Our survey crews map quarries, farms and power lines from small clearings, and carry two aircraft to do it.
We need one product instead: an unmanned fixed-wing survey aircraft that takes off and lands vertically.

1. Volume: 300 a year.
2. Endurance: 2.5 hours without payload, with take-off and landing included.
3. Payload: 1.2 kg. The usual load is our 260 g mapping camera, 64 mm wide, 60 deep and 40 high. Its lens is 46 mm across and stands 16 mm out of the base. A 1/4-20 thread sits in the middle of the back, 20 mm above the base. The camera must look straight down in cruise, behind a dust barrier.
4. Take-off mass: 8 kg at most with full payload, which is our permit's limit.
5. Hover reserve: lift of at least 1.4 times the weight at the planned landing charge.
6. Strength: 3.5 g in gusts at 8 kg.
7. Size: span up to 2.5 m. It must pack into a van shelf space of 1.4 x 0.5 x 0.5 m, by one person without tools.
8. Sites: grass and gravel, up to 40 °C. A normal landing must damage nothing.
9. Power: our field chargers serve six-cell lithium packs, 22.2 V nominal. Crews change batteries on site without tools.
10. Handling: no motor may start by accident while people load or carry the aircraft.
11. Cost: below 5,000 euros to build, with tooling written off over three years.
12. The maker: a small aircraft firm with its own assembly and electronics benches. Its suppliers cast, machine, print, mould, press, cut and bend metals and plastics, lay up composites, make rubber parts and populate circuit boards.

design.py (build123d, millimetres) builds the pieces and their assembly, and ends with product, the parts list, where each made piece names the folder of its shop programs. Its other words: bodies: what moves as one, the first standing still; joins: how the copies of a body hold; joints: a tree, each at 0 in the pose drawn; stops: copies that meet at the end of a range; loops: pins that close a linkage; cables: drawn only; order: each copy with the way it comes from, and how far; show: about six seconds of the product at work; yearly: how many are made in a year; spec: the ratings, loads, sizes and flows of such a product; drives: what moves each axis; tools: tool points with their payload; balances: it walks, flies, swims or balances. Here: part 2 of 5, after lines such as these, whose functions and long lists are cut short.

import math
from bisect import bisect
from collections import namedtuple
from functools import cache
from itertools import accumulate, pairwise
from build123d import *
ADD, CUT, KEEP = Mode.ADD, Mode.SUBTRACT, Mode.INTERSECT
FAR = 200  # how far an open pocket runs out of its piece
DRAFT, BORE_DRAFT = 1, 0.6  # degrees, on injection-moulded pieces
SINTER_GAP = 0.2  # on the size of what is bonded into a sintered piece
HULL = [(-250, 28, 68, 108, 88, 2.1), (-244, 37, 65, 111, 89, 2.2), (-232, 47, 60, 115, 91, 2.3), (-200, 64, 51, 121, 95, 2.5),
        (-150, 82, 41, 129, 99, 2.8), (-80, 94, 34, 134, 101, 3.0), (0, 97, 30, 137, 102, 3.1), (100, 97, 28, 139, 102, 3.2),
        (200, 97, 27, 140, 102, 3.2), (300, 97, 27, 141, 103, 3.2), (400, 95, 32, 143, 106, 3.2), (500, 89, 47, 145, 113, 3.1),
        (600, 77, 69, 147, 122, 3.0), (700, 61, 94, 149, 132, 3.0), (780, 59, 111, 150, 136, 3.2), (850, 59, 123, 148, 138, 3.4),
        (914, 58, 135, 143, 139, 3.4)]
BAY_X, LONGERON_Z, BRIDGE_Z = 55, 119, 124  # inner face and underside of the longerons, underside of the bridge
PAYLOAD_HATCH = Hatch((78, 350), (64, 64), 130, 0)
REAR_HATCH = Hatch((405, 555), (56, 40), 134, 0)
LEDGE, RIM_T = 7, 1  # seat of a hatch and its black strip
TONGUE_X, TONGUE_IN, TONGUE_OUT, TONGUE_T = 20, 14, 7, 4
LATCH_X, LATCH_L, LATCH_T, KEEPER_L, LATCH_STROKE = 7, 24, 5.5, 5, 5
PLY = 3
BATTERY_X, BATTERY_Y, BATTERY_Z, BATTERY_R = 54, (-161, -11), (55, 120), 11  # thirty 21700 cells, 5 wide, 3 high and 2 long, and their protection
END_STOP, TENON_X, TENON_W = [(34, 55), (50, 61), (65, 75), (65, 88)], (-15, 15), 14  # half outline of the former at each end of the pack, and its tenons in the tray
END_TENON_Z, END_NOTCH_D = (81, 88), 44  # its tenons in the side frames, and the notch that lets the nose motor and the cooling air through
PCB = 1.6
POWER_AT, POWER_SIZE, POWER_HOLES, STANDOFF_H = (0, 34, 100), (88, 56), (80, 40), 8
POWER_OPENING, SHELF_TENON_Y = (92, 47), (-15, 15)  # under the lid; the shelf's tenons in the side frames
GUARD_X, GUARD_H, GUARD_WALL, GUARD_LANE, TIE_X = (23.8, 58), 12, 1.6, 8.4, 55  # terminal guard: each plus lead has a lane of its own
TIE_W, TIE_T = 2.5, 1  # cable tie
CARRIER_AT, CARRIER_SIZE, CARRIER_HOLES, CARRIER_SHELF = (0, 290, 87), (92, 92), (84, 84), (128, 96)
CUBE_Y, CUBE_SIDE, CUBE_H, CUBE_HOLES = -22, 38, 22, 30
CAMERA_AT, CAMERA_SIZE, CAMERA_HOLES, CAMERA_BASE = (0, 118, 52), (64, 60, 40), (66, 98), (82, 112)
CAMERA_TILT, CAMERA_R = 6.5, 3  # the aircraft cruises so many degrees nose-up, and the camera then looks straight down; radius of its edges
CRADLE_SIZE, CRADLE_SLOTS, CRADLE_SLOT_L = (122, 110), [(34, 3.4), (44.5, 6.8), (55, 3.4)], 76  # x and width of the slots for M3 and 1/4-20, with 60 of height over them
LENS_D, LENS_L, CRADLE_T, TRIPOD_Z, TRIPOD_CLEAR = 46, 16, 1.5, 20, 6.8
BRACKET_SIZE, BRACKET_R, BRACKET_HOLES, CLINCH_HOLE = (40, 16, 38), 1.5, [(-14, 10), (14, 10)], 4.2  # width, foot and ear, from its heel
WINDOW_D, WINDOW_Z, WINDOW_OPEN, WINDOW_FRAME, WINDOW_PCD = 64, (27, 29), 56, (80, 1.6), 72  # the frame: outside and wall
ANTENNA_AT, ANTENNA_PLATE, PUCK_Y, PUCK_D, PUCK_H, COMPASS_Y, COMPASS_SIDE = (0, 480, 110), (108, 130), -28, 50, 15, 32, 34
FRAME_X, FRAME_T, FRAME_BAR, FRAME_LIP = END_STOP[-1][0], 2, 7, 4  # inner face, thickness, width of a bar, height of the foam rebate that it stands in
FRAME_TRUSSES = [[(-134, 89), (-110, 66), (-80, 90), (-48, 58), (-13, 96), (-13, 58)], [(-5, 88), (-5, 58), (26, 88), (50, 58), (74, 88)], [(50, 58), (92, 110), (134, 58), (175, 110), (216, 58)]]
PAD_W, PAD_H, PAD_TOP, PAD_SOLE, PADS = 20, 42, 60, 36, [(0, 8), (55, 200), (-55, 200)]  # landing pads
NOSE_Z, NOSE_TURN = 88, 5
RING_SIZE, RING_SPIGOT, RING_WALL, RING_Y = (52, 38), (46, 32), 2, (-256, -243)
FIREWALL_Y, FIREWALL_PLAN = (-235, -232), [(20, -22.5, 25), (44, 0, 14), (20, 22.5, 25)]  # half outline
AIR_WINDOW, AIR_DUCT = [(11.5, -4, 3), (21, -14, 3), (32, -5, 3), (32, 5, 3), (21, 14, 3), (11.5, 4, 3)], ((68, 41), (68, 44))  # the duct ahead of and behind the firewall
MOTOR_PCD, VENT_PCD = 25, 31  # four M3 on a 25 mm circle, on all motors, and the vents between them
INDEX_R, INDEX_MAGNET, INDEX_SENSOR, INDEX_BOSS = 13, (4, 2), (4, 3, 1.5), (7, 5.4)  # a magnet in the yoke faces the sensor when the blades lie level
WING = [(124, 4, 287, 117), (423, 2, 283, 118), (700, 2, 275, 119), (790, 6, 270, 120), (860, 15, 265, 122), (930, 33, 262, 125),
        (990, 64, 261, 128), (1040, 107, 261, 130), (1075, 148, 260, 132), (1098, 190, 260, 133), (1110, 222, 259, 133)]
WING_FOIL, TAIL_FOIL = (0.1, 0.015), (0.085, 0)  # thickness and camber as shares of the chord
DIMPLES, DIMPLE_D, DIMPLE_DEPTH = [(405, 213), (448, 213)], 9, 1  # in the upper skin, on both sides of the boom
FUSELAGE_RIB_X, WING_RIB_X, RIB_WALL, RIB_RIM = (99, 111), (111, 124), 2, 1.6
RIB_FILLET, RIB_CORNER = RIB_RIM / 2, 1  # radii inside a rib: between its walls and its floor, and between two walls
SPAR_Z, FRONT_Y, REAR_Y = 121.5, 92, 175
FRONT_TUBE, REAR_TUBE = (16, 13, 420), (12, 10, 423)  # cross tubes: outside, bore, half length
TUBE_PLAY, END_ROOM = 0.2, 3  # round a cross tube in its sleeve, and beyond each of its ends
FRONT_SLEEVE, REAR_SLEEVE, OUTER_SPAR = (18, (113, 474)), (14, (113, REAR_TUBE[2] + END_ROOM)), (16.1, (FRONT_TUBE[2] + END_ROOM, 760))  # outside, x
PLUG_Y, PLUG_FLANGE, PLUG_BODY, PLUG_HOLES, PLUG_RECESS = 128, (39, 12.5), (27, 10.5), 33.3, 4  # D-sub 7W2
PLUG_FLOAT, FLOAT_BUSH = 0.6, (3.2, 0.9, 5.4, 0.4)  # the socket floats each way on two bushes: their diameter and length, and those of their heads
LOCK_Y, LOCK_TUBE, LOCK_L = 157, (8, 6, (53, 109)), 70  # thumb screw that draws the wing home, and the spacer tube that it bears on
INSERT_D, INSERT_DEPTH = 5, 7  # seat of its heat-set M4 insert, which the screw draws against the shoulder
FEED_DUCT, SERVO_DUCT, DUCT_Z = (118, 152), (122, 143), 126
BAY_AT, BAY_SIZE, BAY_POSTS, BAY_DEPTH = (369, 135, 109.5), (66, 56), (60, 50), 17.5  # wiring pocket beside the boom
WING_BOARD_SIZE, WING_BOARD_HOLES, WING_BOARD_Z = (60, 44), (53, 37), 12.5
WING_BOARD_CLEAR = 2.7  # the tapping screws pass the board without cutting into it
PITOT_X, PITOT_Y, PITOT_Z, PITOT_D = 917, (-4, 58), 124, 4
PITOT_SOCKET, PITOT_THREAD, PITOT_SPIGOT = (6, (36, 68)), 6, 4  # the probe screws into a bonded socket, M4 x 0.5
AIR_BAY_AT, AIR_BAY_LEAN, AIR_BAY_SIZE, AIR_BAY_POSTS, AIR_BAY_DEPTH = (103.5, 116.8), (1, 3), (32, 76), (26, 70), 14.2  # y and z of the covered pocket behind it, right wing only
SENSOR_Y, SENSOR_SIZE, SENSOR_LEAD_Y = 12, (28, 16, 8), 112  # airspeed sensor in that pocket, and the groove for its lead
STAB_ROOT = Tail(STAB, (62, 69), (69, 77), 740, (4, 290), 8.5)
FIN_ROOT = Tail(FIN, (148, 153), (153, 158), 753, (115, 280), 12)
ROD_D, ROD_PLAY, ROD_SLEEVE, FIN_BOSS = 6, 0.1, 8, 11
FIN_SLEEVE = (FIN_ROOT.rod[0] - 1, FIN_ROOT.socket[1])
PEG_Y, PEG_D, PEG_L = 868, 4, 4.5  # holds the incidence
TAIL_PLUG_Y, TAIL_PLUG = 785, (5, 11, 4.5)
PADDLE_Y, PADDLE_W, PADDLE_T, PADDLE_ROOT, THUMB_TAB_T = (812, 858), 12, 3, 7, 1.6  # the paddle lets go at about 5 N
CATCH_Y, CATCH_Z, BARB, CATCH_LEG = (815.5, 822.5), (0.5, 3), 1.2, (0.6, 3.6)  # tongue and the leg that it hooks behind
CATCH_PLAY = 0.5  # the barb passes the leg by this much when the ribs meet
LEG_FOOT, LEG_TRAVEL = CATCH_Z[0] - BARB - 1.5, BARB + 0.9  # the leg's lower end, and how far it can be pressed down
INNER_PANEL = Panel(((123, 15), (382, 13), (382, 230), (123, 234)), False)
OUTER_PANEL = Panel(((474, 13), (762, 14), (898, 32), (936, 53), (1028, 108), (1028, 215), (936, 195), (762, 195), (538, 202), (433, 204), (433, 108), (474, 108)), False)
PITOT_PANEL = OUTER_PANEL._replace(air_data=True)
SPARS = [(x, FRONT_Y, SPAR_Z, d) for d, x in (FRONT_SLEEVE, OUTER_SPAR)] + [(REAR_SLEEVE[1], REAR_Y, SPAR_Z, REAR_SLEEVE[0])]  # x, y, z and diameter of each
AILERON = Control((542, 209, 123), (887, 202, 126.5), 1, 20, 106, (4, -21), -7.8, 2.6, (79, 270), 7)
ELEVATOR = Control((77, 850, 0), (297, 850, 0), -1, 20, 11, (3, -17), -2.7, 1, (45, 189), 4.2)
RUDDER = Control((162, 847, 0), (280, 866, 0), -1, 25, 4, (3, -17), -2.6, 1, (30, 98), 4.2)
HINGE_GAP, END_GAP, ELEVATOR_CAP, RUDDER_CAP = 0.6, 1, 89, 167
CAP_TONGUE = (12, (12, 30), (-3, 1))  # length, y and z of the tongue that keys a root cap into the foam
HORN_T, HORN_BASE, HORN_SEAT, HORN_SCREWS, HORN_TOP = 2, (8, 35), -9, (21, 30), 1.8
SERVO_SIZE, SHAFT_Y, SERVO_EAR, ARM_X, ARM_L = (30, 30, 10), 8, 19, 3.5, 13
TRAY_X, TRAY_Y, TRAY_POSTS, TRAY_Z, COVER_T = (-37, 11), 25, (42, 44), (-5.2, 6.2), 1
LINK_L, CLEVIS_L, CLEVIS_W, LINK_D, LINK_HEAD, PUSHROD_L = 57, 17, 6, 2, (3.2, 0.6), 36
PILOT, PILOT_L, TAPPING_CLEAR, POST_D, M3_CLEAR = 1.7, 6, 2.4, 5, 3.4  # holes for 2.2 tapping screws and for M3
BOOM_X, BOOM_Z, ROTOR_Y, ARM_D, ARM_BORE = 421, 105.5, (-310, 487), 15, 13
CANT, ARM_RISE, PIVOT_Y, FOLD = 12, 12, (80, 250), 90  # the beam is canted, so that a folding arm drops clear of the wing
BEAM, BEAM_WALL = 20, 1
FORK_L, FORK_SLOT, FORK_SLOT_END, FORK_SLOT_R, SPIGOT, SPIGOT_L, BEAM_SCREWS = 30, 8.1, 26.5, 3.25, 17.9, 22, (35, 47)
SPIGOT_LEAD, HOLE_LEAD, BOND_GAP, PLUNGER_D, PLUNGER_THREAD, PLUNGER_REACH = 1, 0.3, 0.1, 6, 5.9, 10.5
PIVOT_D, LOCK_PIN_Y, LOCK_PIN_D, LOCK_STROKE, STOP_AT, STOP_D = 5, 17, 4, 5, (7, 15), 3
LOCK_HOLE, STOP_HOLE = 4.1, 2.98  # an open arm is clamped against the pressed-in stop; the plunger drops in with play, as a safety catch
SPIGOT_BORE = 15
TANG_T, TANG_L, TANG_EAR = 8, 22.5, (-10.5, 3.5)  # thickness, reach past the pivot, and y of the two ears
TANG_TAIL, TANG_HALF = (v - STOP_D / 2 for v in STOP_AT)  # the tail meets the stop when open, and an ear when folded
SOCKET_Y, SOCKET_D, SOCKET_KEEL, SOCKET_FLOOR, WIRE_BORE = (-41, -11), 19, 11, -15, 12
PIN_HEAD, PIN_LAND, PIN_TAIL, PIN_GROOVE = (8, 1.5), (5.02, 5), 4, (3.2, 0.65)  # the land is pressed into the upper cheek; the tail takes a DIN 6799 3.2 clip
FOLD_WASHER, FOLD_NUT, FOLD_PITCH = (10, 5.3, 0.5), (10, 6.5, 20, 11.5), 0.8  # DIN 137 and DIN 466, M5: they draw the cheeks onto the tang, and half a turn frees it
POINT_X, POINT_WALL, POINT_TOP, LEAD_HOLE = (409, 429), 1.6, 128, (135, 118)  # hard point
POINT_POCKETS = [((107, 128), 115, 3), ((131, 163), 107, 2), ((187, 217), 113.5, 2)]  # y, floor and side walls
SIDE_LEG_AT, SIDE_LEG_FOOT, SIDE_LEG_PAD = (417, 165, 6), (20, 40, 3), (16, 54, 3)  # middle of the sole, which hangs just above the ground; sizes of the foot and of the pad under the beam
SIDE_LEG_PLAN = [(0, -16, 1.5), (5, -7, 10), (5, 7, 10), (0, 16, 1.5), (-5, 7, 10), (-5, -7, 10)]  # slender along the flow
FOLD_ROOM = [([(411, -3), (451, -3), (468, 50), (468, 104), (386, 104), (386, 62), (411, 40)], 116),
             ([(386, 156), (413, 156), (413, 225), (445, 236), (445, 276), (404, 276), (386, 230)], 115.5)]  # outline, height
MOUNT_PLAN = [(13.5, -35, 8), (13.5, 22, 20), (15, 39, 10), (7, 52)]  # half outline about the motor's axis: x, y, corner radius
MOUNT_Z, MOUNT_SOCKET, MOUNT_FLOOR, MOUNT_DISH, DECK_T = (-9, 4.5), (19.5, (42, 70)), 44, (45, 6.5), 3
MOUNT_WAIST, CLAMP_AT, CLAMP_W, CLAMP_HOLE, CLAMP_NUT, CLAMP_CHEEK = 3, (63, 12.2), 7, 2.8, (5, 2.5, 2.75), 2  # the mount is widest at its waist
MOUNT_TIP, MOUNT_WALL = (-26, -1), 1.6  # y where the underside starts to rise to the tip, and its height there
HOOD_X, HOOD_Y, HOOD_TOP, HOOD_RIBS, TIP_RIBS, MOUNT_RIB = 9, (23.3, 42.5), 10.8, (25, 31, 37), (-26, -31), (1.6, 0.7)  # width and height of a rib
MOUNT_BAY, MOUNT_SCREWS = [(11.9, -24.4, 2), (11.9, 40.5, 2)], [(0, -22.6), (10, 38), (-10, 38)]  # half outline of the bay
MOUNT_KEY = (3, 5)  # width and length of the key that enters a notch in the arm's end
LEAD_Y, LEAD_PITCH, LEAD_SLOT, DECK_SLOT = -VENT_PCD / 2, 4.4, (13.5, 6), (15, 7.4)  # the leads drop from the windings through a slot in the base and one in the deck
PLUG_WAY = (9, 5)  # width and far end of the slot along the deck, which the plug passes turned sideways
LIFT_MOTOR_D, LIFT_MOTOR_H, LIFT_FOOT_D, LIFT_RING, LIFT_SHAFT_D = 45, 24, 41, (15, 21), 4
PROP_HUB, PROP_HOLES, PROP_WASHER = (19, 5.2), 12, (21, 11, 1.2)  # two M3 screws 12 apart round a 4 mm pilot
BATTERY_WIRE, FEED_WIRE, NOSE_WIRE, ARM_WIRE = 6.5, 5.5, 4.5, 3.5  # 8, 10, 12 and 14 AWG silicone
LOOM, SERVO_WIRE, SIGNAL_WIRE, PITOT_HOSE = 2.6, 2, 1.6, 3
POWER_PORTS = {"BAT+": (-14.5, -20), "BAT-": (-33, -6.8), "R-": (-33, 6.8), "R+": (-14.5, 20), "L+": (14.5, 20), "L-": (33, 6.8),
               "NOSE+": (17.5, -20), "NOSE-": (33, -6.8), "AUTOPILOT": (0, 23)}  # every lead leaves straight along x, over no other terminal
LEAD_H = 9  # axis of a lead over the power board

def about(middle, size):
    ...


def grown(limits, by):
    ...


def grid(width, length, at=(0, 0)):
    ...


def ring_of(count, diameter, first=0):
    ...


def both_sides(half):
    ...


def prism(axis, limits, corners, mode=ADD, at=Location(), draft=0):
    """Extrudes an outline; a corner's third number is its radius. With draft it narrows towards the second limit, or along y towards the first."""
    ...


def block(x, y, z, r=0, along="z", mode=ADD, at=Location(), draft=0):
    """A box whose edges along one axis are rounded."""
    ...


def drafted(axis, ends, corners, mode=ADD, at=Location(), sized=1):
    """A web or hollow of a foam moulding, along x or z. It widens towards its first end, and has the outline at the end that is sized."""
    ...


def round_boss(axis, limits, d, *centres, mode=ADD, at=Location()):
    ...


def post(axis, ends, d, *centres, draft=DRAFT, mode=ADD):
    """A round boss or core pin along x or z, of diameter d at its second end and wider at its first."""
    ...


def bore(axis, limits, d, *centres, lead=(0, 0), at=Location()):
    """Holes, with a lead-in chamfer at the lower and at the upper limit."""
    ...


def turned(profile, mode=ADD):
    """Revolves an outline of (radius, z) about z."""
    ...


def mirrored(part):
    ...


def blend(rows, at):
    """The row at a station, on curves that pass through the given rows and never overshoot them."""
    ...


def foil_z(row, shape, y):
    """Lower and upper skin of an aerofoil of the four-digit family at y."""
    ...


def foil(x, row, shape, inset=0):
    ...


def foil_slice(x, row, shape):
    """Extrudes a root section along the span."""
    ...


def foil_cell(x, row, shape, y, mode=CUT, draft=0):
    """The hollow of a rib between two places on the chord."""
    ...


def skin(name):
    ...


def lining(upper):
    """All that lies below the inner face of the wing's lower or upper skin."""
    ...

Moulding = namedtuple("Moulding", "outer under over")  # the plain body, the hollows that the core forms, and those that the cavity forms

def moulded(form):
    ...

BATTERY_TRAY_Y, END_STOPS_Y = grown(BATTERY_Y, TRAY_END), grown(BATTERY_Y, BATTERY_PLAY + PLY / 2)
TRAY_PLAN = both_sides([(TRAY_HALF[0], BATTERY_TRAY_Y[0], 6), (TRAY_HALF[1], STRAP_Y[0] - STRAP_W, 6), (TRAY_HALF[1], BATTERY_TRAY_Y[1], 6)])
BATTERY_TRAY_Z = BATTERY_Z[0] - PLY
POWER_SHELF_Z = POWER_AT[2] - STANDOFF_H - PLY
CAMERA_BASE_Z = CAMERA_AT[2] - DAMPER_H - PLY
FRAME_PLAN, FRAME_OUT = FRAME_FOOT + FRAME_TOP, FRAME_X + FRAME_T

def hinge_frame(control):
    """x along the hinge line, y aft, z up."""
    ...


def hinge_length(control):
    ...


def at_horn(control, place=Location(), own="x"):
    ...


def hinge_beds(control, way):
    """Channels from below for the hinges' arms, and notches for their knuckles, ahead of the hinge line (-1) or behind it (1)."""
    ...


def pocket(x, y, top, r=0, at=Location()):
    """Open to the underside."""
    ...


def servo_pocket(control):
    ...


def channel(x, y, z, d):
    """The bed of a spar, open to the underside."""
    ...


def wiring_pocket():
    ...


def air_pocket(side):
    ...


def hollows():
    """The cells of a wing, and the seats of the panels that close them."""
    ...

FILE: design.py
@cache
def backing(panel):
    """All that lies below a panel's inner face, which has a flat bed under each spar and under the pitot's socket."""
    with BuildPart() as below:
        add(lining(False))
        for x, y, z, d in SPARS:
            block(x, about(y, d - 1), (z - 30, z - d / 2))
        for x, y, z, d in SPARS:
            block(x, about(y, d - 1), (z - d / 2, FAR), mode=CUT)
        if panel.air_data:
            block(about(PITOT_X, PITOT_SOCKET[0]), (0, AIR_BAY_AT[0]), (PITOT_Z - PITOT_SOCKET[0] / 2, FAR), mode=CUT)
    return below.part


def panel_blank(panel):
    """The wing within a panel's outline, less the pockets that pass through it."""
    with BuildPart() as blank:
        prism("z", (0, FAR), panel.outline)
        add(skin("wing"), mode=KEEP)
        with BuildPart(mode=CUT):
            wiring_pocket()
            servo_pocket(AILERON)
            hinge_beds(AILERON, -1)
            if panel.air_data:
                air_pocket(1)
    return blank.part


@cache
def closing_panel(panel):
    with BuildPart() as piece:
        add(panel_blank(panel))
        add(backing(panel), mode=KEEP)
    return piece.part


def make_left_inner_panel():
    return closing_panel(INNER_PANEL)


def make_right_inner_panel():
    return mirrored(closing_panel(INNER_PANEL))


def make_left_outer_panel():
    return closing_panel(OUTER_PANEL)


def make_right_outer_panel():
    return mirrored(closing_panel(PITOT_PANEL))


@cache
def wing_form():
    with BuildPart() as outer:
        add(skin("wing"))
        block((0, hinge_length(AILERON)), (-HINGE_GAP, FAR), (-30, 30), mode=CUT, at=hinge_frame(AILERON))
    with BuildPart() as under:
        for spar in SPARS:
            channel(*spar)
        for outline, z in FOLD_ROOM:
            drafted("z", (z - 25, z), [(x, y, 3) for x, y in outline])
        pocket((WING[0][0] - 1, BAY_AT[0]), FEED_DUCT, DUCT_Z)
        pocket((BAY_AT[0], AILERON.a[0] + AILERON.horn - 34), SERVO_DUCT, DUCT_Z - 4)
        wiring_pocket()
        pocket((386, POINT_X[0] + 1), (FRONT_Y, FEED_DUCT[0]), FOLD_ROOM[0][1])
        pocket(POINT_X, (FRONT_Y, REAR_Y), POINT_TOP)
        pocket(POINT_X, (REAR_Y, PIVOT_Y[1] - FORK_L), POINT_TOP - 10)
        for y, sleeve in ((FRONT_Y, FRONT_SLEEVE), (REAR_Y, REAR_SLEEVE)):
            channel(POINT_X, y, SPAR_Z, sleeve[0] + 2 * POINT_WALL)
        servo_pocket(AILERON)
        hinge_beds(AILERON, -1)
        add(hollows())
    with BuildPart() as over:
        for x, y in DIMPLES:
            top = foil_z(blend(WING, x), WING_FOIL, y)[1]
            post("z", (top + 2, top - DIMPLE_DEPTH), DIMPLE_D - 2 * DIMPLE_DEPTH, (x, y), draft=45)
    return Moulding(outer.part, under.part, over.part)


@cache
def make_left_wing():
    return moulded(wing_form())


@cache
def air_data_room():
    """In the right wing only: the bed of the pitot's socket, the sensor's pocket, and the groove for its lead."""
    with BuildPart() as room:
        pocket(about(-PITOT_X, PITOT_SOCKET[0]), (PITOT_SOCKET[1][0], AIR_BAY_AT[0]), PITOT_Z + PITOT_SOCKET[0] / 2)
        pocket(about(-PITOT_X, PITOT_D + 0.2), PITOT_Y, PITOT_Z + PITOT_D / 2 + 0.1)
        air_pocket(-1)
        pocket((-PITOT_X, -AILERON.a[0]), about(SENSOR_LEAD_Y, 4), DUCT_Z)
    return room.part


def make_right_wing():
    with BuildPart() as wing:
        add(mirrored(make_left_wing()))
        add(air_data_room(), mode=CUT)
    return wing.part


@cache
def flap(control, name, x):
    """The part of a skin behind the hinge line, between two stations, with its nose bevelled for the swing."""
    bevel = HINGE_GAP + 30 * math.tan(math.radians(control.swing + 3))
    with BuildPart() as piece:
        prism("x", (END_GAP if control is AILERON else -30, hinge_length(control) - END_GAP),
              [(HINGE_GAP, -1), (bevel, -31), (120, -31), (120, 31), (bevel, 31), (HINGE_GAP, 1)], at=hinge_frame(control))
        block(x, (0, 1000), (-FAR, FAR), mode=KEEP)
        add(skin(name), mode=KEEP)
    return piece.part


@cache
def aileron_form():
    horn = at_horn(AILERON)
    with BuildPart() as under:
        hinge_beds(AILERON, 1)
        block((-6, 6), (0, HORN_BASE[1]), (-30, HORN_SEAT), at=horn)
        round_boss("z", (-30, HORN_TOP), 5, *[(0, y) for y in HORN_SCREWS], at=horn)
    with BuildPart() as over:
        block((-4, 4), grown(HORN_SCREWS, 4), (HORN_TOP, 30), 3, at=horn)
    return Moulding(flap(AILERON, "wing", (AILERON.a[0] - 10, AILERON.b[0] + 10)), under.part, over.part)


@cache
def make_left_aileron():
    return moulded(aileron_form())


def make_right_aileron():
    return mirrored(make_left_aileron())


@cache
def tail_form(name):
    """A stabiliser half or the fin: solid, and lying along x with its pockets below."""
    tail, control = (STAB_ROOT, ELEVATOR) if name == "stab" else (FIN_ROOT, RUDDER)
    with BuildPart() as outer:
        add(skin(name))
        block((-30, hinge_length(control)), (-HINGE_GAP, FAR), (-30, 30), mode=CUT, at=hinge_frame(control))
    with BuildPart() as under:
        channel((tail.rib[0], tail.rod[1]), tail.rod_y, 0, ROD_D)
        pocket((tail.rib[0], tail.rib[1] + 18), about(TAIL_PLUG_Y, 8), 3)
        servo_pocket(control)
        hinge_beds(control, -1)
    return Moulding(outer.part, under.part, None)


@cache
def make_left_stabiliser():
    return moulded(tail_form("stab"))


def make_right_stabiliser():
    return mirrored(make_left_stabiliser())


def make_fin():
    return moulded(tail_form("fin"))


def cap_tongue(control, cap, low):
    length, y, z = CAP_TONGUE
    block((cap - 2, cap + length), [control.a[1] + v for v in y], (low or z[0], z[1]))


@cache
def tail_flap_form(name):
    control, cap = (ELEVATOR, ELEVATOR_CAP) if name == "stab" else (RUDDER, RUDDER_CAP)
    with BuildPart() as under:
        hinge_beds(control, 1)
        cap_tongue(control, cap, -30)
    return Moulding(flap(control, name, (cap, 400)), under.part, None)


@cache
def make_left_elevator():
    return moulded(tail_flap_form("stab"))


def make_right_elevator():
    return mirrored(make_left_elevator())


def make_rudder():
    return moulded(tail_flap_form("fin"))


# ---------------------------------------------------------------- Injection-moulded fittings

RIB_CELLS = [(8, 26), (27.4, 52), (53.4, 78), (79.4, 170), (180, 210), (211.4, 244), (245.4, 276)]


def upright_corners(hollows):
    """The edges along x at which two walls of a hollow meet at an angle."""
    def angle(edge):
        first, *others = (face.normal_at(edge.center()) for face in hollows.faces() if edge in face.edges())
        return max((first.get_angle(other) for other in others), default=0)

    return [edge for edge in hollows.edges() if abs((edge % 0.5).X) > 0.9 and angle(edge) > 20]


@cache
def root_rib_form(on_wing):
    """One of the two black ribs at a wing root: a tray that is open towards the foam, with rings for the tubes and a seat for the plug."""
    face, back = WING_RIB_X if on_wing else FUSELAGE_RIB_X[::-1]
    deep = lambda depth: face + math.copysign(depth, back - face)
    floor, plug_floor = deep(RIB_WALL), deep(PLUG_RECESS + RIB_WALL)
    play = 0.3 if on_wing else 2 * PLUG_FLOAT + 0.4  # the plug is located by its window, and the socket floats in its own
    recess = [about(middle, size + 2 * PLUG_FLOAT + 0.6) for middle, size in zip((PLUG_Y, SPAR_Z), PLUG_FLANGE)]
    screws = [(y, SPAR_Z) for y in about(PLUG_Y, PLUG_HOLES)]
    if on_wing:  # y, the ring, its seat, the hole through the wall
        rings = [(y, d + 3, d + 0.1, tube[0] + 0.5) for y, (d, _), tube in ((FRONT_Y, FRONT_SLEEVE, FRONT_TUBE), (REAR_Y, REAR_SLEEVE, REAR_TUBE))] + [(LOCK_Y, 9, 4.4, 4.4)]
    else:
        rings = [(y, d + 3.4, d + TUBE_PLAY, d + TUBE_PLAY) for y, d in ((FRONT_Y, FRONT_TUBE[0]), (REAR_Y, REAR_TUBE[0]))] + [(LOCK_Y, 10.8, LOCK_TUBE[0] + 0.1, 4.6)]
    with BuildPart() as outer:
        inset = abs(back - face) * math.tan(math.radians(DRAFT))
        add(Solid.make_loft([foil(back, WING[0], WING_FOIL), foil(face, WING[0], WING_FOIL, inset)], ruled=True))
    with BuildPart() as under:
        for cell in RIB_CELLS:
            foil_cell((back, floor), WING[0], WING_FOIL, cell, ADD, BORE_DRAFT)
        for y, ring, _, _ in rings:
            post("x", (face, back), ring, (y, SPAR_Z), mode=CUT)
        fillet(upright_corners(under.part), RIB_CORNER)
        block((face, plug_floor), grown(recess[0], 1.4), grown(recess[1], 1.4), 2.5, "x", CUT, draft=DRAFT)
        fillet(under.edges().filter_by(lambda edge: abs(edge.center().X - floor) < 0.01), RIB_FILLET)
        post("x", (face, deep(11)), 4.6, *screws, mode=CUT)
        for y, _, seat, _ in rings:
            post("x", (back, floor), seat, (y, SPAR_Z))
    with BuildPart() as over:
        block((face, deep(PLUG_RECESS)), *recess, 1.5, "x", draft=DRAFT)
        block(sorted((face, plug_floor)), about(PLUG_Y, PLUG_BODY[0] + play), about(SPAR_Z, PLUG_BODY[1] + play), 1.5, "x")
        round_boss("x", sorted((face, deep(11))), PILOT, *screws)
        for y, _, _, hole in rings:
            round_boss("x", sorted((face, floor)), hole, (y, SPAR_Z))
            post("x", (face, deep(0.5)), hole, (y, SPAR_Z), draft=35)
    return Moulding(outer.part, under.part, over.part)


@cache
def make_left_fuselage_rib():
    return moulded(root_rib_form(False))


def make_right_fuselage_rib():
    return mirrored(make_left_fuselage_rib())


@cache
def make_left_wing_rib():
    with BuildPart() as rib:
        add(moulded(root_rib_form(True)))
        bore("x", (WING_RIB_X[1] - INSERT_DEPTH, WING_RIB_X[1]), INSERT_D, (LOCK_Y, SPAR_Z))
    return rib.part


def make_right_wing_rib():
    return mirrored(make_left_wing_rib())


TRAY_MID = sum(TRAY_X) / 2
COVER_SCREWS = grid(*TRAY_POSTS, (TRAY_MID, 0))
SERVO_SCREWS = [(-SERVO_SIZE[0] / 2, y) for y in (-SERVO_EAR, SERVO_EAR)]

def tray_form(plan, plate_z, window, posts):
    """A plate with posts that hang from it. posts: the height of their tips, and their places."""
    floor, top = plate_z
    with BuildPart() as outer:
        block(*plan, plate_z, 3)
        for tip, places in posts:
            post("z", (floor, tip), POST_D, *places)
    with BuildPart() as under:
        block(*window, plate_z, 3)
        for tip, places in posts:
            post("z", (tip, min(tip + PILOT_L, top)), PILOT - 0.1, *places)
    with BuildPart() as over:
        post("z", (top, posts[0][0] + PILOT_L), TAPPING_CLEAR, *posts[0][1])
    return Moulding(outer.part, under.part, over.part)


def servo_tray_form():
    return tray_form((TRAY_X, (-TRAY_Y, TRAY_Y)), (SERVO_SIZE[2] / 2, TRAY_Z[1]), ((-SERVO_SIZE[0] + 4, -4), about(0, SERVO_SIZE[1] - 8)), [(TRAY_Z[0], COVER_SCREWS), (1, SERVO_SCREWS)])


def wiring_tray_form():
    return tray_form([about(0, size) for size in BAY_SIZE], (BAY_DEPTH - 1.2, BAY_DEPTH), [about(0, size - 28) for size in BAY_SIZE], [(0, grid(*BAY_POSTS)), (WING_BOARD_Z, grid(*WING_BOARD_HOLES))])


def make_servo_tray():
    return moulded(servo_tray_form())


def make_wiring_tray():
    return moulded(wiring_tray_form())


MOTOR_HOLES = ring_of(4, MOTOR_PCD, 45)


def hood(y, by=0):
    """An arch over the controller's capacitor, grown all round, with draft on its ends too."""
    half, top, foot = HOOD_X + by, HOOD_TOP + by, MOUNT_WAIST if by >= 0 else MOUNT_Z[0]
    with BuildPart() as arch:
        prism("y", y, both_sides([(half, foot), (half - 0.4, top, 2.5 + by)]))
        block(about(0, 40), y, (foot, top), mode=KEEP, draft=DRAFT)
    return arch.part


@cache
def mount_form():
    """The motor stands on z; the arm comes from +y into a slit socket, and the controller lies in the bay below the deck."""
    (low, deck), (socket_d, socket_y), (lug_y, lug_z), (dish_d, rim) = MOUNT_Z, MOUNT_SOCKET, CLAMP_AT, MOUNT_DISH
    (half, tip, corner), (rib_w, rib_h), (rise_y, tip_z) = MOUNT_PLAN[0], MOUNT_RIB, MOUNT_TIP
    ceiling, lug_root = deck - DECK_T, socket_d / 2 - 2
    with BuildPart() as outer:
        prism("z", (MOUNT_WAIST, low), both_sides(MOUNT_PLAN), draft=DRAFT)
        prism("z", (MOUNT_WAIST, deck), both_sides(MOUNT_PLAN), draft=45)
        prism("x", about(0, 40), [(rise_y, low), (tip, tip_z), (tip, low)], CUT)
        turned([(0, ceiling), (dish_d / 2 - 3, ceiling), (dish_d / 2, MOUNT_WAIST), (dish_d / 2 - 0.2, rim), (LIFT_FOOT_D / 2 + 0.4, rim), (LIFT_FOOT_D / 2 + 0.2, deck), (0, deck)])
        round_boss("y", socket_y, socket_d)
        add([hood(HOOD_Y), *(hood(about(y, rib_w), rib_h) for y in HOOD_RIBS)])
        for y in TIP_RIBS:
            block(about(0, 2 * HOOD_X), about(y, rib_w), (deck - 0.5, deck + rib_h), rib_w / 2 - 0.1)
        block((-CLAMP_W / 2 - 0.05, CLAMP_W / 2 + CLAMP_CHEEK), about(lug_y, 9), (lug_root, lug_z + 3), 1, draft=BORE_DRAFT)
    with BuildPart() as under:
        block(about(0, 40), about(0, 100), (low, ceiling))
        add(hood((HOOD_Y[0] + MOUNT_WALL, socket_y[0]), -MOUNT_WALL))
        prism("z", (low, socket_d), both_sides(MOUNT_BAY), KEEP, draft=DRAFT)
        post("z", (ceiling, low), POST_D, *MOUNT_SCREWS, mode=CUT)
        round_boss("z", (low, low + PILOT_L + 1), PILOT, *MOUNT_SCREWS)
        prism("z", (low, deck - 2), both_sides([(half - MOUNT_WALL - 0.4, tip + MOUNT_WALL, corner - 3.5), (half - MOUNT_WALL - 0.4, rise_y - 0.3, 1)]), draft=DRAFT)
    with BuildPart() as over:
        block(about(0, 1.2), (MOUNT_FLOOR + 5, socket_y[1] + 1), (lug_z + 4, 0), draft=BORE_DRAFT)
        round_boss("z", (ceiling, deck), M3_CLEAR, *MOTOR_HOLES)
        block(about(0, DECK_SLOT[0]), about(LEAD_Y, DECK_SLOT[1]), (ceiling, deck), 2)
        block(about(0, PLUG_WAY[0]), (LEAD_Y, PLUG_WAY[1]), (ceiling, deck), 1)
        block((CLAMP_W / 2 - 0.08, CLAMP_W), about(lug_y, CLAMP_NUT[0] + 0.25), (lug_z + 4, lug_z - 3), draft=BORE_DRAFT)  # holds the nut by its flats
    return Moulding(outer.part, under.part, over.part)


def mount_socket():
    """What the side core forms: the arm's seat, and the way for its wires."""
    with BuildPart() as core:
        round_boss("y", (MOUNT_FLOOR, MOUNT_SOCKET[1][1]), ARM_D + 0.05)
        add(Solid.make_cone(ARM_D / 2 + 0.6, ARM_D / 2, 0.6, Plane((0, MOUNT_SOCKET[1][1], 0), z_dir=(0, -1, 0))))
        round_boss("y", (MOUNT_BAY[-1][1] - 0.5, MOUNT_FLOOR), 10)
        block(about(0, MOUNT_KEY[0]), (MOUNT_FLOOR, MOUNT_FLOOR + MOUNT_KEY[1]), (-ARM_D, 0.5 - ARM_BORE / 2), mode=CUT)
    return core.part


def make_motor_mount():
    with BuildPart() as mount:
        add(moulded(mount_form()))
        add(mount_socket(), mode=CUT)
        bore("x", about(0, CLAMP_W + 1), CLAMP_HOLE, CLAMP_AT)
    return mount.part


# ---------------------------------------------------------------- Sintered nylon fittings

def tail_cells(tail):
    return [(tail.rows[0][1] + 8, tail.rod_y - 7), (tail.rod_y + 7, TAIL_PLUG_Y - 7.5), (TAIL_PLUG_Y + 7.5, CATCH_Y[0] - 3), (CATCH_Y[1] + 4, PADDLE_Y[1] - 9)]


def tail_plug_window(x):
    block(x, about(TAIL_PLUG_Y, TAIL_PLUG[1] + SINTER_GAP), about(0, TAIL_PLUG[2] + SINTER_GAP), mode=CUT)


@cache
def tail_socket(name):
    """The rib on the fuselage, with the press latch: its paddle bends about its rear end, and its leg holds the barb of the surface's tongue."""
    tail = STAB_ROOT if name == "stab" else FIN_ROOT
    (inner, face), top = tail.socket, tail.paddle
    leg = (inner - CATCH_LEG[1], inner - CATCH_LEG[0])
    with BuildPart() as socket:
        foil_slice(tail.socket, tail.rows[0], TAIL_FOIL)
        if tail is STAB_ROOT:
            for cell in tail_cells(tail):
                foil_cell((inner, face - RIB_WALL), tail.rows[0], TAIL_FOIL, cell)
        block((inner - PADDLE_W, leg[1]), PADDLE_Y, (top - PADDLE_T, top), 0.6)
        block((inner - PADDLE_W, inner + 1), (PADDLE_Y[1] - PADDLE_ROOT, PADDLE_Y[1]), (2, top))
        block(leg, grown(CATCH_Y, 2.8), (LEG_FOOT, top))
        block(grown(leg, 0.5), grown(CATCH_Y, 0.4), (CATCH_Z[0] - 0.1, CATCH_Z[1] + LEG_TRAVEL), mode=CUT)
        block(tail.socket, grown(CATCH_Y, 0.4), (CATCH_Z[0] - BARB - 0.4, CATCH_Z[1] + 0.4), mode=CUT)
        block(tail.socket, about(PEG_Y, PEG_D + 1), about(0, PEG_D + 0.3), PEG_D / 2, "x", CUT)
        tail_plug_window(tail.socket)
        if tail is STAB_ROOT:
            bore("x", tail.socket, ROD_SLEEVE + SINTER_GAP, (tail.rod_y, 0), lead=(0.5, 0))
        else:
            block((inner - 1, tail.rib[1] - 1), (PADDLE_Y[0], PADDLE_Y[1] - PADDLE_ROOT - 2), (top - THUMB_TAB_T, top))  # thumb tab beside the fin
            round_boss("x", (FIN_SLEEVE[0] - 1.5, inner), FIN_BOSS, (tail.rod_y, 0))
            bore("x", FIN_SLEEVE, ROD_SLEEVE + SINTER_GAP, (tail.rod_y, 0), lead=(0, 0.5))
            bore("x", (FIN_SLEEVE[0] - 1.5, face), 4, (tail.rod_y, 0))  # lets the powder out
    return socket.part


def make_left_tail_socket():
    return tail_socket("stab")


def make_right_tail_socket():
    return mirrored(tail_socket("stab"))


def make_fin_socket():
    return tail_socket("fin")


@cache
def tail_rib(name):
    tail = STAB_ROOT if name == "stab" else FIN_ROOT
    (face, outer), (low, high) = tail.rib, CATCH_Z
    hook = tail.socket[0] - CATCH_LEG[1] - CATCH_PLAY
    with BuildPart() as rib:
        foil_slice(tail.rib, tail.rows[0], TAIL_FOIL)
        for cell in tail_cells(tail):
            foil_cell((face + RIB_WALL, outer), tail.rows[0], TAIL_FOIL, cell)
        prism("y", CATCH_Y, [(face, low), (hook, low), (hook, low - BARB), (hook - 1, low - BARB), (hook - 4.5, low + 0.8), (hook - 4.5, high - 0.6), (hook - 3, high), (face, high)])
        round_boss("x", (face - PEG_L, face), PEG_D, (PEG_Y, 0))
        chamfer(rib.edges().filter_by(GeomType.CIRCLE).sort_by(Axis.X)[0], 0.8)
        bore("x", tail.rib, ROD_D + SINTER_GAP, (tail.rod_y, 0), lead=(0, 0.5))
        tail_plug_window(tail.rib)
    return rib.part


def make_left_tail_rib():
    return tail_rib("stab")


def make_right_tail_rib():
    return mirrored(tail_rib("stab"))


def make_fin_rib():
    return tail_rib("fin")


def horn_web(control, y, z, at=Location()):
    """The blade of a horn, from its root between two y down to its eye."""
    eye_y, eye_z = control.hole
    prism("x", about(0, HORN_T), [(y[0], z), (eye_y - 2.6, eye_z + 1.5), (eye_y - 2.6, eye_z - 2.6, 2.2), (eye_y + 2.6, eye_z - 2.6, 2.2), (eye_y + 4, eye_z + 3), (y[1], z)], at=at)
    bore("x", about(0, HORN_T), LINK_D + 0.2, control.hole, at=at)


@cache
def root_cap(name):
    """The black end of an elevator or of the rudder, which carries its horn."""
    control, cap = (ELEVATOR, ELEVATOR_CAP) if name == "stab" else (RUDDER, RUDDER_CAP)
    root = (STAB_ROOT if name == "stab" else FIN_ROOT).rib[1]
    with BuildPart() as piece:
        add(flap(control, name, (root + END_GAP, cap)))
        cap_tongue(control, cap, None)
        horn_web(control, (4, 20), -3.5, hinge_frame(control) * Pos(control.horn, 0, 0))
    return piece.part


def make_left_elevator_cap():
    return root_cap("stab")


def make_right_elevator_cap():
    return mirrored(root_cap("stab"))


def make_rudder_cap():
    return root_cap("fin")


def make_aileron_horn():
    posts = [(0, y) for y in HORN_SCREWS]
    with BuildPart() as horn:
        block((-6, 6), HORN_BASE, (HORN_SEAT - 1.5, HORN_SEAT), 2)
        round_boss("z", (HORN_SEAT, HORN_TOP), 5, *posts)
        horn_web(AILERON, (HORN_BASE[0], HORN_BASE[1] - 8), HORN_SEAT - 1.4)
        prism("y", about(HORN_BASE[0] + 2, 4), both_sides([(4, HORN_SEAT - 1.4), (HORN_T / 2, HORN_SEAT - 7.5)]))  # gussets against a knock from the side
        bore("z", (HORN_TOP - 7, HORN_TOP), PILOT, *posts)
    return horn.part


BEAM_PLACE = Pos(BOOM_X, 0, BOOM_Z) * Rot(0, CANT, 0) * Pos(0, 0, -ARM_RISE)
BEAM_Y = (PIVOT_Y[0] + FORK_L, PIVOT_Y[1] - FORK_L)
BEAM_HOLES = [(0, y) for y in (*(PIVOT_Y[0] + v for v in BEAM_SCREWS), *(PIVOT_Y[1] - v for v in BEAM_SCREWS))]


@cache
def make_left_hard_point():
    """Rings on both spar sleeves, and a canted seat for the beam."""
    with BuildPart() as point:
        prism("x", POINT_X, [(FRONT_Y, 113), (BEAM_Y[0] + 1, 109), (BEAM_Y[0] + 1, 95), (BEAM_Y[1], 95), (BEAM_Y[1], POINT_TOP - 10),
                             (REAR_Y, POINT_TOP - 10), (REAR_Y, POINT_TOP), (FRONT_Y, POINT_TOP)])
        block((-30, 30), (0, 300), (-30, BEAM / 2), mode=CUT, at=BEAM_PLACE)
        for y, floor, wall in POINT_POCKETS:
            block(grown(POINT_X, -wall), y, (floor, FAR), 3, mode=CUT)
        for y, sleeve in ((FRONT_Y, FRONT_SLEEVE), (REAR_Y, REAR_SLEEVE)):
            round_boss("x", POINT_X, sleeve[0] + 2 * POINT_WALL - 0.1, (y, SPAR_Z))
            bore("x", (POINT_X[0], min(POINT_X[1], sleeve[1][1])), sleeve[0] + SINTER_GAP, (y, SPAR_Z), lead=(0.5, 0))
        bore("x", POINT_X, 8, LEAD_HOLE)
        bore("z", (BEAM / 2, BEAM / 2 + 5), 4, *BEAM_HOLES, at=BEAM_PLACE)  # for M3 inserts
        bore("z", (BEAM / 2, BEAM / 2 + 7), 3.2, *BEAM_HOLES, at=BEAM_PLACE)
    return point.part


def make_right_hard_point():
    return mirrored(make_left_hard_point())


def make_side_leg():
    """From the middle of its sole; its pad follows the cant of the beam that it is bonded under."""
    x, y, z = SIDE_LEG_AT
    (foot_w, foot_l, foot_h), (pad_w, pad_l, pad_h) = SIDE_LEG_FOOT, SIDE_LEG_PAD
    beam = Pos(-x, -y, -z) * BEAM_PLACE
    with BuildPart() as leg:
        prism("z", (0, BOOM_Z - z), SIDE_LEG_PLAN)
        block((-30, 30), about(y, 100), (-BEAM / 2, 60), mode=CUT, at=beam)
        block(about(0, pad_w), about(y, pad_l), (-BEAM / 2 - pad_h, -BEAM / 2), 3, at=beam)
        block(about(0, foot_w), about(0, foot_l), (0, foot_h), 5)
    return leg.part


def make_nose_ring():
    """Black lip of the cooling inlet; z points forward from the nose."""
    lip, spigot = HULL[0][0] - RING_Y[0], RING_Y[1] - HULL[0][0]
    with BuildPart() as ring:
        with BuildSketch():
            Ellipse(RING_SIZE[0] / 2, RING_SIZE[1] / 2)
        extrude(amount=lip)
        chamfer(ring.edges().sort_by(Axis.Z)[-1], 3)
        with BuildSketch():
            Ellipse(RING_SPIGOT[0] / 2, RING_SPIGOT[1] / 2)
        extrude(amount=-spigot)
        with BuildSketch():
            Ellipse(RING_SPIGOT[0] / 2 - RING_WALL, RING_SPIGOT[1] / 2 - RING_WALL)
        extrude(amount=20, both=True, mode=CUT)
        block(about(0, INDEX_BOSS[0]), about(-INDEX_R, INDEX_BOSS[1]), (0, lip), 1)  # holds the index sensor
        block(about(0, INDEX_SENSOR[0] + SINTER_GAP), about(-INDEX_R, INDEX_SENSOR[1] + SINTER_GAP), (lip - INDEX_SENSOR[2], lip), mode=CUT)
        bore("z", (0, lip), SIGNAL_WIRE + 0.4, (0, -INDEX_R))
    return ring.part


WINDOW_SCREWS = ring_of(4, WINDOW_PCD, 45)


def make_window_frame():
    """Bonded into the belly; z = 0 is its outer face, and the pane goes in from there."""
    (d, wall), pane, height = WINDOW_FRAME, WINDOW_Z[1] - WINDOW_Z[0], CAMERA_BASE_Z - WINDOW_Z[0]
    seat, lip = WINDOW_D / 2 + SINTER_GAP, pane + wall
    with BuildPart() as frame:
        turned([(seat + 0.4, 0), (d / 2, 0), (d / 2, height), (d / 2 - wall, height), (d / 2 - wall, lip), (WINDOW_OPEN / 2, lip), (WINDOW_OPEN / 2, pane), (seat, pane), (seat, 0.4)])
        round_boss("z", (lip, height), POST_D + 0.6, *WINDOW_SCREWS)
        bore("z", (0, height), PILOT, *WINDOW_SCREWS)
    return frame.part


AIR_BAY_SCREWS = grid(*AIR_BAY_POSTS)


def make_sensor_tray():
    """The airspeed sensor is stuck under its plate, and its posts take the cover's screws."""
    with BuildPart() as tray:
        block(*(about(0, size) for size in AIR_BAY_SIZE), (AIR_BAY_DEPTH - 1.2, AIR_BAY_DEPTH), 3)
        round_boss("z", (0, AIR_BAY_DEPTH), POST_D, *AIR_BAY_SCREWS)
        bore("z", (0, AIR_BAY_DEPTH), PILOT, *AIR_BAY_SCREWS)
    return tray.part


TIE_SPOTS = [(TIE_X, POWER_PORTS[name][1]) for name in ("BAT+", "BAT-")]
SADDLE_Z = (LEAD_H - BATTERY_WIRE / 2 - 2, LEAD_H - BATTERY_WIRE / 2)


def make_terminal_guard():
    """Stands on an end of the power board, under two of its screws. Its walls part plus from minus and keep the lugs from turning, and the leads are tied to its saddle."""
    (back, end), (screw_x, lane) = GUARD_X, (v / 2 for v in POWER_HOLES)
    inner, outer = about(lane, GUARD_LANE)
    with BuildPart() as guard:
        block((back, back + GUARD_WALL), (-inner, inner), (0, GUARD_H))
        for side in (-1, 1):
            block((screw_x - 5, screw_x + 5), about(side * lane, GUARD_LANE), (0, GUARD_WALL))
            for y in (inner - GUARD_WALL / 2, outer + GUARD_WALL / 2):
                block((back, TIE_X - 3), about(side * y, GUARD_WALL), (0, GUARD_H))
        block((TIE_X - 4, end), about(0, 2 * (outer + GUARD_WALL)), SADDLE_Z)
        for y in {s * y for _, y in TIE_SPOTS for s in (-1, 1)}:
            for side in (-1, 1):
                block(about(TIE_X, TIE_W + 0.5), about(y + side * (BATTERY_WIRE + TIE_T) / 2, TIE_T + 0.5), SADDLE_Z, mode=CUT)
        bore("z", (0, GUARD_WALL), M3_CLEAR, (screw_x, -lane), (screw_x, lane))
    return guard.part


# ---------------------------------------------------------------- Flat pieces, cut by laser

def make_firewall():
    thickness = (0, FIREWALL_Y[1] - FIREWALL_Y[0])
    with BuildPart() as wall:
        prism("z", thickness, both_sides(FIREWALL_PLAN))
        for side in (-1, 1):  # cooling air: round the bell, and through the motor's four vents
            prism("z", thickness, [(side * x, y, r) for x, y, r in AIR_WINDOW][::side], CUT)
        bore("z", thickness, NOSE_MOTOR.vent, *ring_of(2, VENT_PCD, 90))
        bore("z", thickness, 11)
        bore("z", thickness, M3_CLEAR, *MOTOR_HOLES)
    return wall.part


def make_side_frame():
    """Lies with the aircraft's y along x and its z along y."""
    thickness = (0, FRAME_T)
    with BuildPart() as frame:
        prism("z", thickness, FRAME_PLAN)
        with BuildSketch() as windows:
            for nodes in FRAME_TRUSSES:
                for corners in zip(nodes, nodes[1:], nodes[2:]):
                    with BuildSketch():
                        Polygon(*corners, align=None)
                        offset(amount=-FRAME_BAR / 2)
            fillet(windows.vertices(), 2.5)
        extrude(amount=FRAME_T, mode=CUT)
        for y, tube in ((FRONT_Y, FRONT_TUBE), (REAR_Y, REAR_TUBE)):
            bore("z", thickness, tube[0] + TUBE_PLAY, (y, SPAR_Z))
        for y in END_STOPS_Y:
            block(about(y, PLY + BOND_GAP), grown(END_TENON_Z, BOND_GAP / 2), thickness, mode=CUT)
        for y in SHELF_TENON_Y:
            block(about(POWER_AT[1] + y, TENON_W + BOND_GAP), about(POWER_SHELF_Z + PLY / 2, PLY + BOND_GAP), thickness, mode=CUT)
    return frame.part


def make_battery_tray():
    with BuildPart() as tray:
        prism("z", (0, PLY), TRAY_PLAN)
        for y in (-135, -73, -31):
            block(about(0, 52), about(y, 30), (0, PLY), 6, mode=CUT)
        for x in TENON_X:
            for y in END_STOPS_Y:
                block(about(x, TENON_W + BOND_GAP), about(y, PLY + BOND_GAP), (0, PLY), mode=CUT)
    return tray.part


def make_battery_stop():
    """A former between the tray and the two side frames. Lies with the aircraft's z along y."""
    with BuildPart() as stop:
        prism("z", (0, PLY), both_sides(END_STOP))
        block((-FRAME_OUT, FRAME_OUT), END_TENON_Z, (0, PLY))
        for x in TENON_X:
            block(about(x, TENON_W), (BATTERY_TRAY_Z, BATTERY_Z[0]), (0, PLY))
        bore("z", (0, PLY), END_NOTCH_D, (0, NOSE_Z))
    return stop.part


def shelf(size, holes, window):
    with BuildPart() as plate:
        block(about(0, size[0]), about(0, size[1]), (0, PLY), 4)
        block(about(0, window[0]), about(0, window[1]), (0, PLY), 6, mode=CUT)
        bore("z", (0, PLY), M3_CLEAR, *grid(*holes))
    return plate.part


def make_power_shelf():
    with BuildPart() as plate:
        add(shelf((2 * FRAME_X, POWER_SIZE[1]), POWER_HOLES, (64, 28)))
        for y in SHELF_TENON_Y:
            for side in (-1, 1):
                block(about(side * (FRAME_X + FRAME_T / 2), FRAME_T), about(y, TENON_W), (0, PLY))
    return plate.part


def make_avionics_shelf():
    return shelf(CARRIER_SHELF, CARRIER_HOLES, (68, 68))


def make_camera_base():
    return shelf(CAMERA_BASE, CAMERA_HOLES, (WINDOW_OPEN, WINDOW_OPEN + 16))


def make_antenna_plate():
    with BuildPart() as plate:
        block(about(0, ANTENNA_PLATE[0]), about(0, ANTENNA_PLATE[1]), (0, PLY), 6)
        bore("z", (0, PLY), 30, (0, PUCK_Y))
        bore("z", (0, PLY), 22, (0, COMPASS_Y))
        for x in (-37, 37):
            block(about(x, 18), about(0, ANTENNA_PLATE[1] - 24), (0, PLY), 5, mode=CUT)
    return plate.part


def make_window():
    with BuildPart() as pane:
        round_boss("z", (0, WINDOW_Z[1] - WINDOW_Z[0]), WINDOW_D)
    return pane.part


def make_window_ring():
    with BuildPart() as ring:
        round_boss("z", (0, COVER_T), WINDOW_FRAME[0])
        bore("z", (0, COVER_T), WINDOW_OPEN + 2)
        bore("z", (0, COVER_T), TAPPING_CLEAR, *WINDOW_SCREWS)
    return ring.part


# The camera's front lower edge rests on the cradle, and its back on the bracket's ear. Both places are in the cradle's coordinates
CAMERA_EDGE = CAMERA_SIZE[1] / 2 - CAMERA_R
TILTED = Pos(0, -CAMERA_EDGE, CRADLE_T + CAMERA_R) * Rot(CAMERA_TILT, 0, 0) * Pos(0, CAMERA_EDGE, -CAMERA_R)
_, TRIPOD_Y, TRIPOD_UP = (TILTED * Pos(0, CAMERA_SIZE[1] / 2, TRIPOD_Z)).position
TRIPOD_RISE = (TRIPOD_UP - CRADLE_T) / math.cos(math.radians(CAMERA_TILT))  # along the ear
HEEL = Pos(0, TRIPOD_Y + TRIPOD_RISE * math.sin(math.radians(CAMERA_TILT)), CRADLE_T)
CLINCH_SPOTS = [(x, HEEL.position.Y + y) for x, y in BRACKET_HOLES]


def make_camera_cradle():
    """The payload's plate."""
    thickness = (0, CRADLE_T)
    with BuildPart() as cradle:
        block(*(about(0, size) for size in CRADLE_SIZE), thickness, 8)
        with BuildSketch() as slots:
            for x, width in CRADLE_SLOTS:
                with Locations((-x, 0), (x, 0)):
                    SlotOverall(CRADLE_SLOT_L, width, rotation=90)
        extrude(slots.sketch, CRADLE_T, mode=CUT)
        bore("z", thickness, LENS_D + 4)
        bore("z", thickness, M3_CLEAR, *grid(*CAMERA_HOLES))
        bore("z", thickness, CLINCH_HOLE, *CLINCH_SPOTS)
    return cradle.part


def make_camera_bracket():
    """A bent plate, about its heel; its ear takes the camera's 1/4-20 screw."""
    (width, foot, ear), tilt, t = BRACKET_SIZE, math.radians(CAMERA_TILT), CRADLE_T
    on_ear = lambda rise, out: (out * math.cos(tilt) - rise * math.sin(tilt), rise * math.cos(tilt) + out * math.sin(tilt))
    with BuildPart() as bracket:
        prism("x", about(0, width), [(0, 0, BRACKET_R + t), (foot, 0), (foot, t), (t * math.tan(math.pi / 4 - tilt / 2), t, BRACKET_R), on_ear(ear, t), on_ear(ear, 0)])
        bore("z", (0, t), M3_CLEAR, *BRACKET_HOLES)
        bore("y", (0, t), TRIPOD_CLEAR, (0, TRIPOD_RISE), at=Rot(CAMERA_TILT, 0, 0))
    return bracket.part


def make_landing_pad():
    with BuildPart() as pad:
        prism("z", (0, PAD_W), [(-PAD_SOLE / 2, 0, 6), (PAD_SOLE / 2, 0, 6), (PAD_TOP / 2, PAD_H - 14), (PAD_TOP / 2, PAD_H), (-PAD_TOP / 2, PAD_H), (-PAD_TOP / 2, PAD_H - 14)])
    return pad.part


def flat(outline, thickness):
    with BuildPart() as strip:
        prism("z", (0, thickness), outline)
    return strip.part


def make_payload_rim():
    inner, outer, front, rear = BAY_X + 0.5, PAYLOAD_HATCH.half[0], FRONT_Y + 13, PAYLOAD_HATCH.y[1]
    return flat([(inner, front), (outer, front), (outer, rear, 3), (TONGUE_X + 2, rear), (TONGUE_X + 2, rear - LEDGE + 0.5), (inner, rear - LEDGE + 0.5, 2)], RIM_T)


def make_rear_rim():
    (front, rear), (wide, narrow), width = REAR_HATCH.y, REAR_HATCH.half, LEDGE - 1
    return flat([(LATCH_X + 2, front), (wide, front, 3), (narrow, rear, 3), (narrow - width, rear), (wide - width - 0.6, front + width, 2), (LATCH_X + 2, front + width)], RIM_T)


def rod_strip(tail):
    """Closes the channel under a tail rod; lies with the span along x, and follows the skin."""
    xs = [tail.rib[1] + (tail.rod[1] - tail.rib[1]) * share for share in (0, 0.5, 0.75, 1)]
    return flat([*((x, foil_z(blend(tail.rows, x), TAIL_FOIL, tail.rod_y)[0]) for x in xs), (xs[-1], -ROD_D / 2), (xs[0], -ROD_D / 2)], ROD_D)


def make_stabiliser_strip():
    return rod_strip(STAB_ROOT)


def make_fin_strip():
    return rod_strip(FIN_ROOT)


def make_servo_cover():
    thickness = (0, COVER_T)
    with BuildPart() as cover:
        block(TRAY_X, (-TRAY_Y, TRAY_Y), thickness, 3)
        block(about(ARM_X, 4.4), (SHAFT_Y - 11, SHAFT_Y + 10), thickness, 1.5, mode=CUT)
        bore("z", thickness, TAPPING_CLEAR, *COVER_SCREWS)
    return cover.part


def make_wiring_cover():
    with BuildPart() as cover:
        block(about(0, BAY_SIZE[0]), about(0, BAY_SIZE[1]), (0, COVER_T), 3)
        bore("z", (0, COVER_T), TAPPING_CLEAR, *grid(*BAY_POSTS))
    return cover.part


def make_sensor_cover():
    with BuildPart() as cover:
        block(*(about(0, size) for size in AIR_BAY_SIZE), (0, COVER_T), 3)
        bore("z", (0, COVER_T), TAPPING_CLEAR, *AIR_BAY_SCREWS)
    return cover.part


def make_horn_plate():
    with BuildPart() as plate:
        block((-4, 4), grown(HORN_SCREWS, 4), (0, COVER_T), 3)
        bore("z", (0, COVER_T), TAPPING_CLEAR, *[(0, y) for y in HORN_SCREWS])
    return plate.part

def make_mount_cover():  # the controller's heat sink
    with BuildPart() as cover:
        prism("z", (0, COVER_T), both_sides([(MOUNT_PLAN[0][0], MOUNT_TIP[0], 3), MOUNT_PLAN[1], (MOUNT_PLAN[2][0] - 0.5, MOUNT_SOCKET[1][0] - 0.5, 4)]))
        bore("z", (0, COVER_T), TAPPING_CLEAR, *MOUNT_SCREWS)
    return cover.part


PROP_SCREWS = [(x, 0) for x in about(0, PROP_HOLES)]


def make_propeller_washer():
    length, width, thickness = PROP_WASHER
    with BuildPart() as washer:
        with BuildSketch():
            SlotOverall(length, width)
        extrude(amount=thickness)
        bore("z", (0, thickness), 3.2, *PROP_SCREWS)
    return washer.part


def bare_board(size, holes, d):
    with BuildPart() as board:
        block(about(0, size[0]), about(0, size[1]), (0, PCB), 2)
        bore("z", (0, PCB), d, *holes)
    return board.part


CUBE_SCREWS = grid(CUBE_HOLES, CUBE_HOLES, (0, CUBE_Y))


def make_power_board():
    return bare_board(POWER_SIZE, grid(*POWER_HOLES), 3.2)


def make_carrier_board():
    return bare_board(CARRIER_SIZE, grid(*CARRIER_HOLES) + CUBE_SCREWS, 3.2)


def make_wing_board():
    return bare_board(WING_BOARD_SIZE, grid(*WING_BOARD_HOLES), WING_BOARD_CLEAR)


# ---------------------------------------------------------------- Machined pieces

FORK_NOSE = [(BEAM / 2, FORK_L), (-BEAM / 2, FORK_L), (-BEAM / 2, -BEAM / 2, BEAM / 2 - 0.1), (BEAM / 2, -BEAM / 2, BEAM / 2 - 0.1)]
FORK_JAW = [(-BEAM, -FORK_SLOT / 2), (FORK_SLOT_END, -FORK_SLOT / 2, FORK_SLOT_R), (FORK_SLOT_END, FORK_SLOT / 2, FORK_SLOT_R), (-BEAM, FORK_SLOT / 2)]


def make_fold_fork():
    """The pivot is z, and the arm points to -y. It is turned over for the other hand."""
    through = about(0, BEAM)
    with BuildPart() as fork:
        prism("z", through, FORK_NOSE)
        block(about(0, SPIGOT), (FORK_L, FORK_L + SPIGOT_L), about(0, SPIGOT))
        chamfer(fork.edges().group_by(Axis.Y)[-1], SPIGOT_LEAD)
        bore("y", (FORK_L, FORK_L + SPIGOT_L), SPIGOT_BORE)
        prism("x", through, FORK_JAW, CUT)
        bore("z", through, PIVOT_D, lead=(HOLE_LEAD, HOLE_LEAD))
        bore("z", through, STOP_HOLE, STOP_AT)
        bore("z", through, PLUNGER_D, (0, LOCK_PIN_Y))  # M6 for the plunger
        bore("z", through, M3_CLEAR, *[(0, y) for y in BEAM_SCREWS])
    return fork.part


TANG_PLAN = both_sides([(TANG_HALF, TANG_EAR[0]), (TANG_HALF, TANG_EAR[1], 3), (TANG_TAIL, TANG_EAR[1] + TANG_HALF - TANG_TAIL, 6.5), (TANG_TAIL, TANG_L, 3)])
SOCKET_SECTION = both_sides([(SOCKET_KEEL / 2, -TANG_T / 2, 1.5), (SOCKET_D / 2, ARM_RISE - 3, 8), (SOCKET_D / 2, ARM_RISE + SOCKET_D / 2, SOCKET_D / 2 - 0.1)])


def make_arm_root():
    with BuildPart() as root:
        prism("y", (SOCKET_Y[0], TANG_EAR[0]), SOCKET_SECTION)
        block(about(0, SOCKET_D), (SOCKET_Y[1], 0), (TANG_T / 2, FAR), mode=CUT)
        prism("z", about(0, TANG_T), TANG_PLAN)
        bore("y", (SOCKET_Y[0], SOCKET_FLOOR), ARM_D + BOND_GAP, (0, ARM_RISE), lead=(HOLE_LEAD, 0))
        bore("y", SOCKET_Y, WIRE_BORE, (0, ARM_RISE))
        bore("z", about(0, TANG_T), PIVOT_D, lead=(HOLE_LEAD, 0))
        bore("z", about(0, TANG_T), LOCK_HOLE, (0, LOCK_PIN_Y), lead=(HOLE_LEAD, 0))
    return root.part


PIN_R, PIN_LEAD = PIVOT_D / 2 - 0.02, 0.4  # 0.04 of play in the tang and the lower cheek
RELIEF_R, RELIEF_L = PIN_R - 0.15, 0.8  # run-out for the grinding wheel, under the head
NUT_Z = -BEAM - FOLD_WASHER[2]
PIN_THREAD = (NUT_Z - 8, -BEAM + 1)  # M5
GROOVE_Z = (NUT_Z - FOLD_NUT[3] - FOLD_PITCH / 2 - PIN_GROOVE[1], NUT_Z - FOLD_NUT[3] - FOLD_PITCH / 2)
PIN_END = GROOVE_Z[0] - 1.5


def make_fold_pin():
    (low, high), (land_d, land_l), tail = GROOVE_Z, PIN_LAND, PIN_TAIL / 2
    with BuildPart() as pin:
        turned([(0, PIN_HEAD[1]), (PIN_HEAD[0] / 2, PIN_HEAD[1]), (PIN_HEAD[0] / 2, 0), (RELIEF_R, 0), (RELIEF_R, -RELIEF_L), (land_d / 2, -RELIEF_L), (land_d / 2, -land_l),
                (PIN_R, -land_l), (PIN_R, PIN_THREAD[0] + PIN_R - tail), (tail, PIN_THREAD[0]), (tail, high), (PIN_GROOVE[0] / 2, high), (PIN_GROOVE[0] / 2, low), (tail, low),
                (tail, PIN_END + PIN_LEAD), (tail - PIN_LEAD, PIN_END), (0, PIN_END)])
    return pin.part
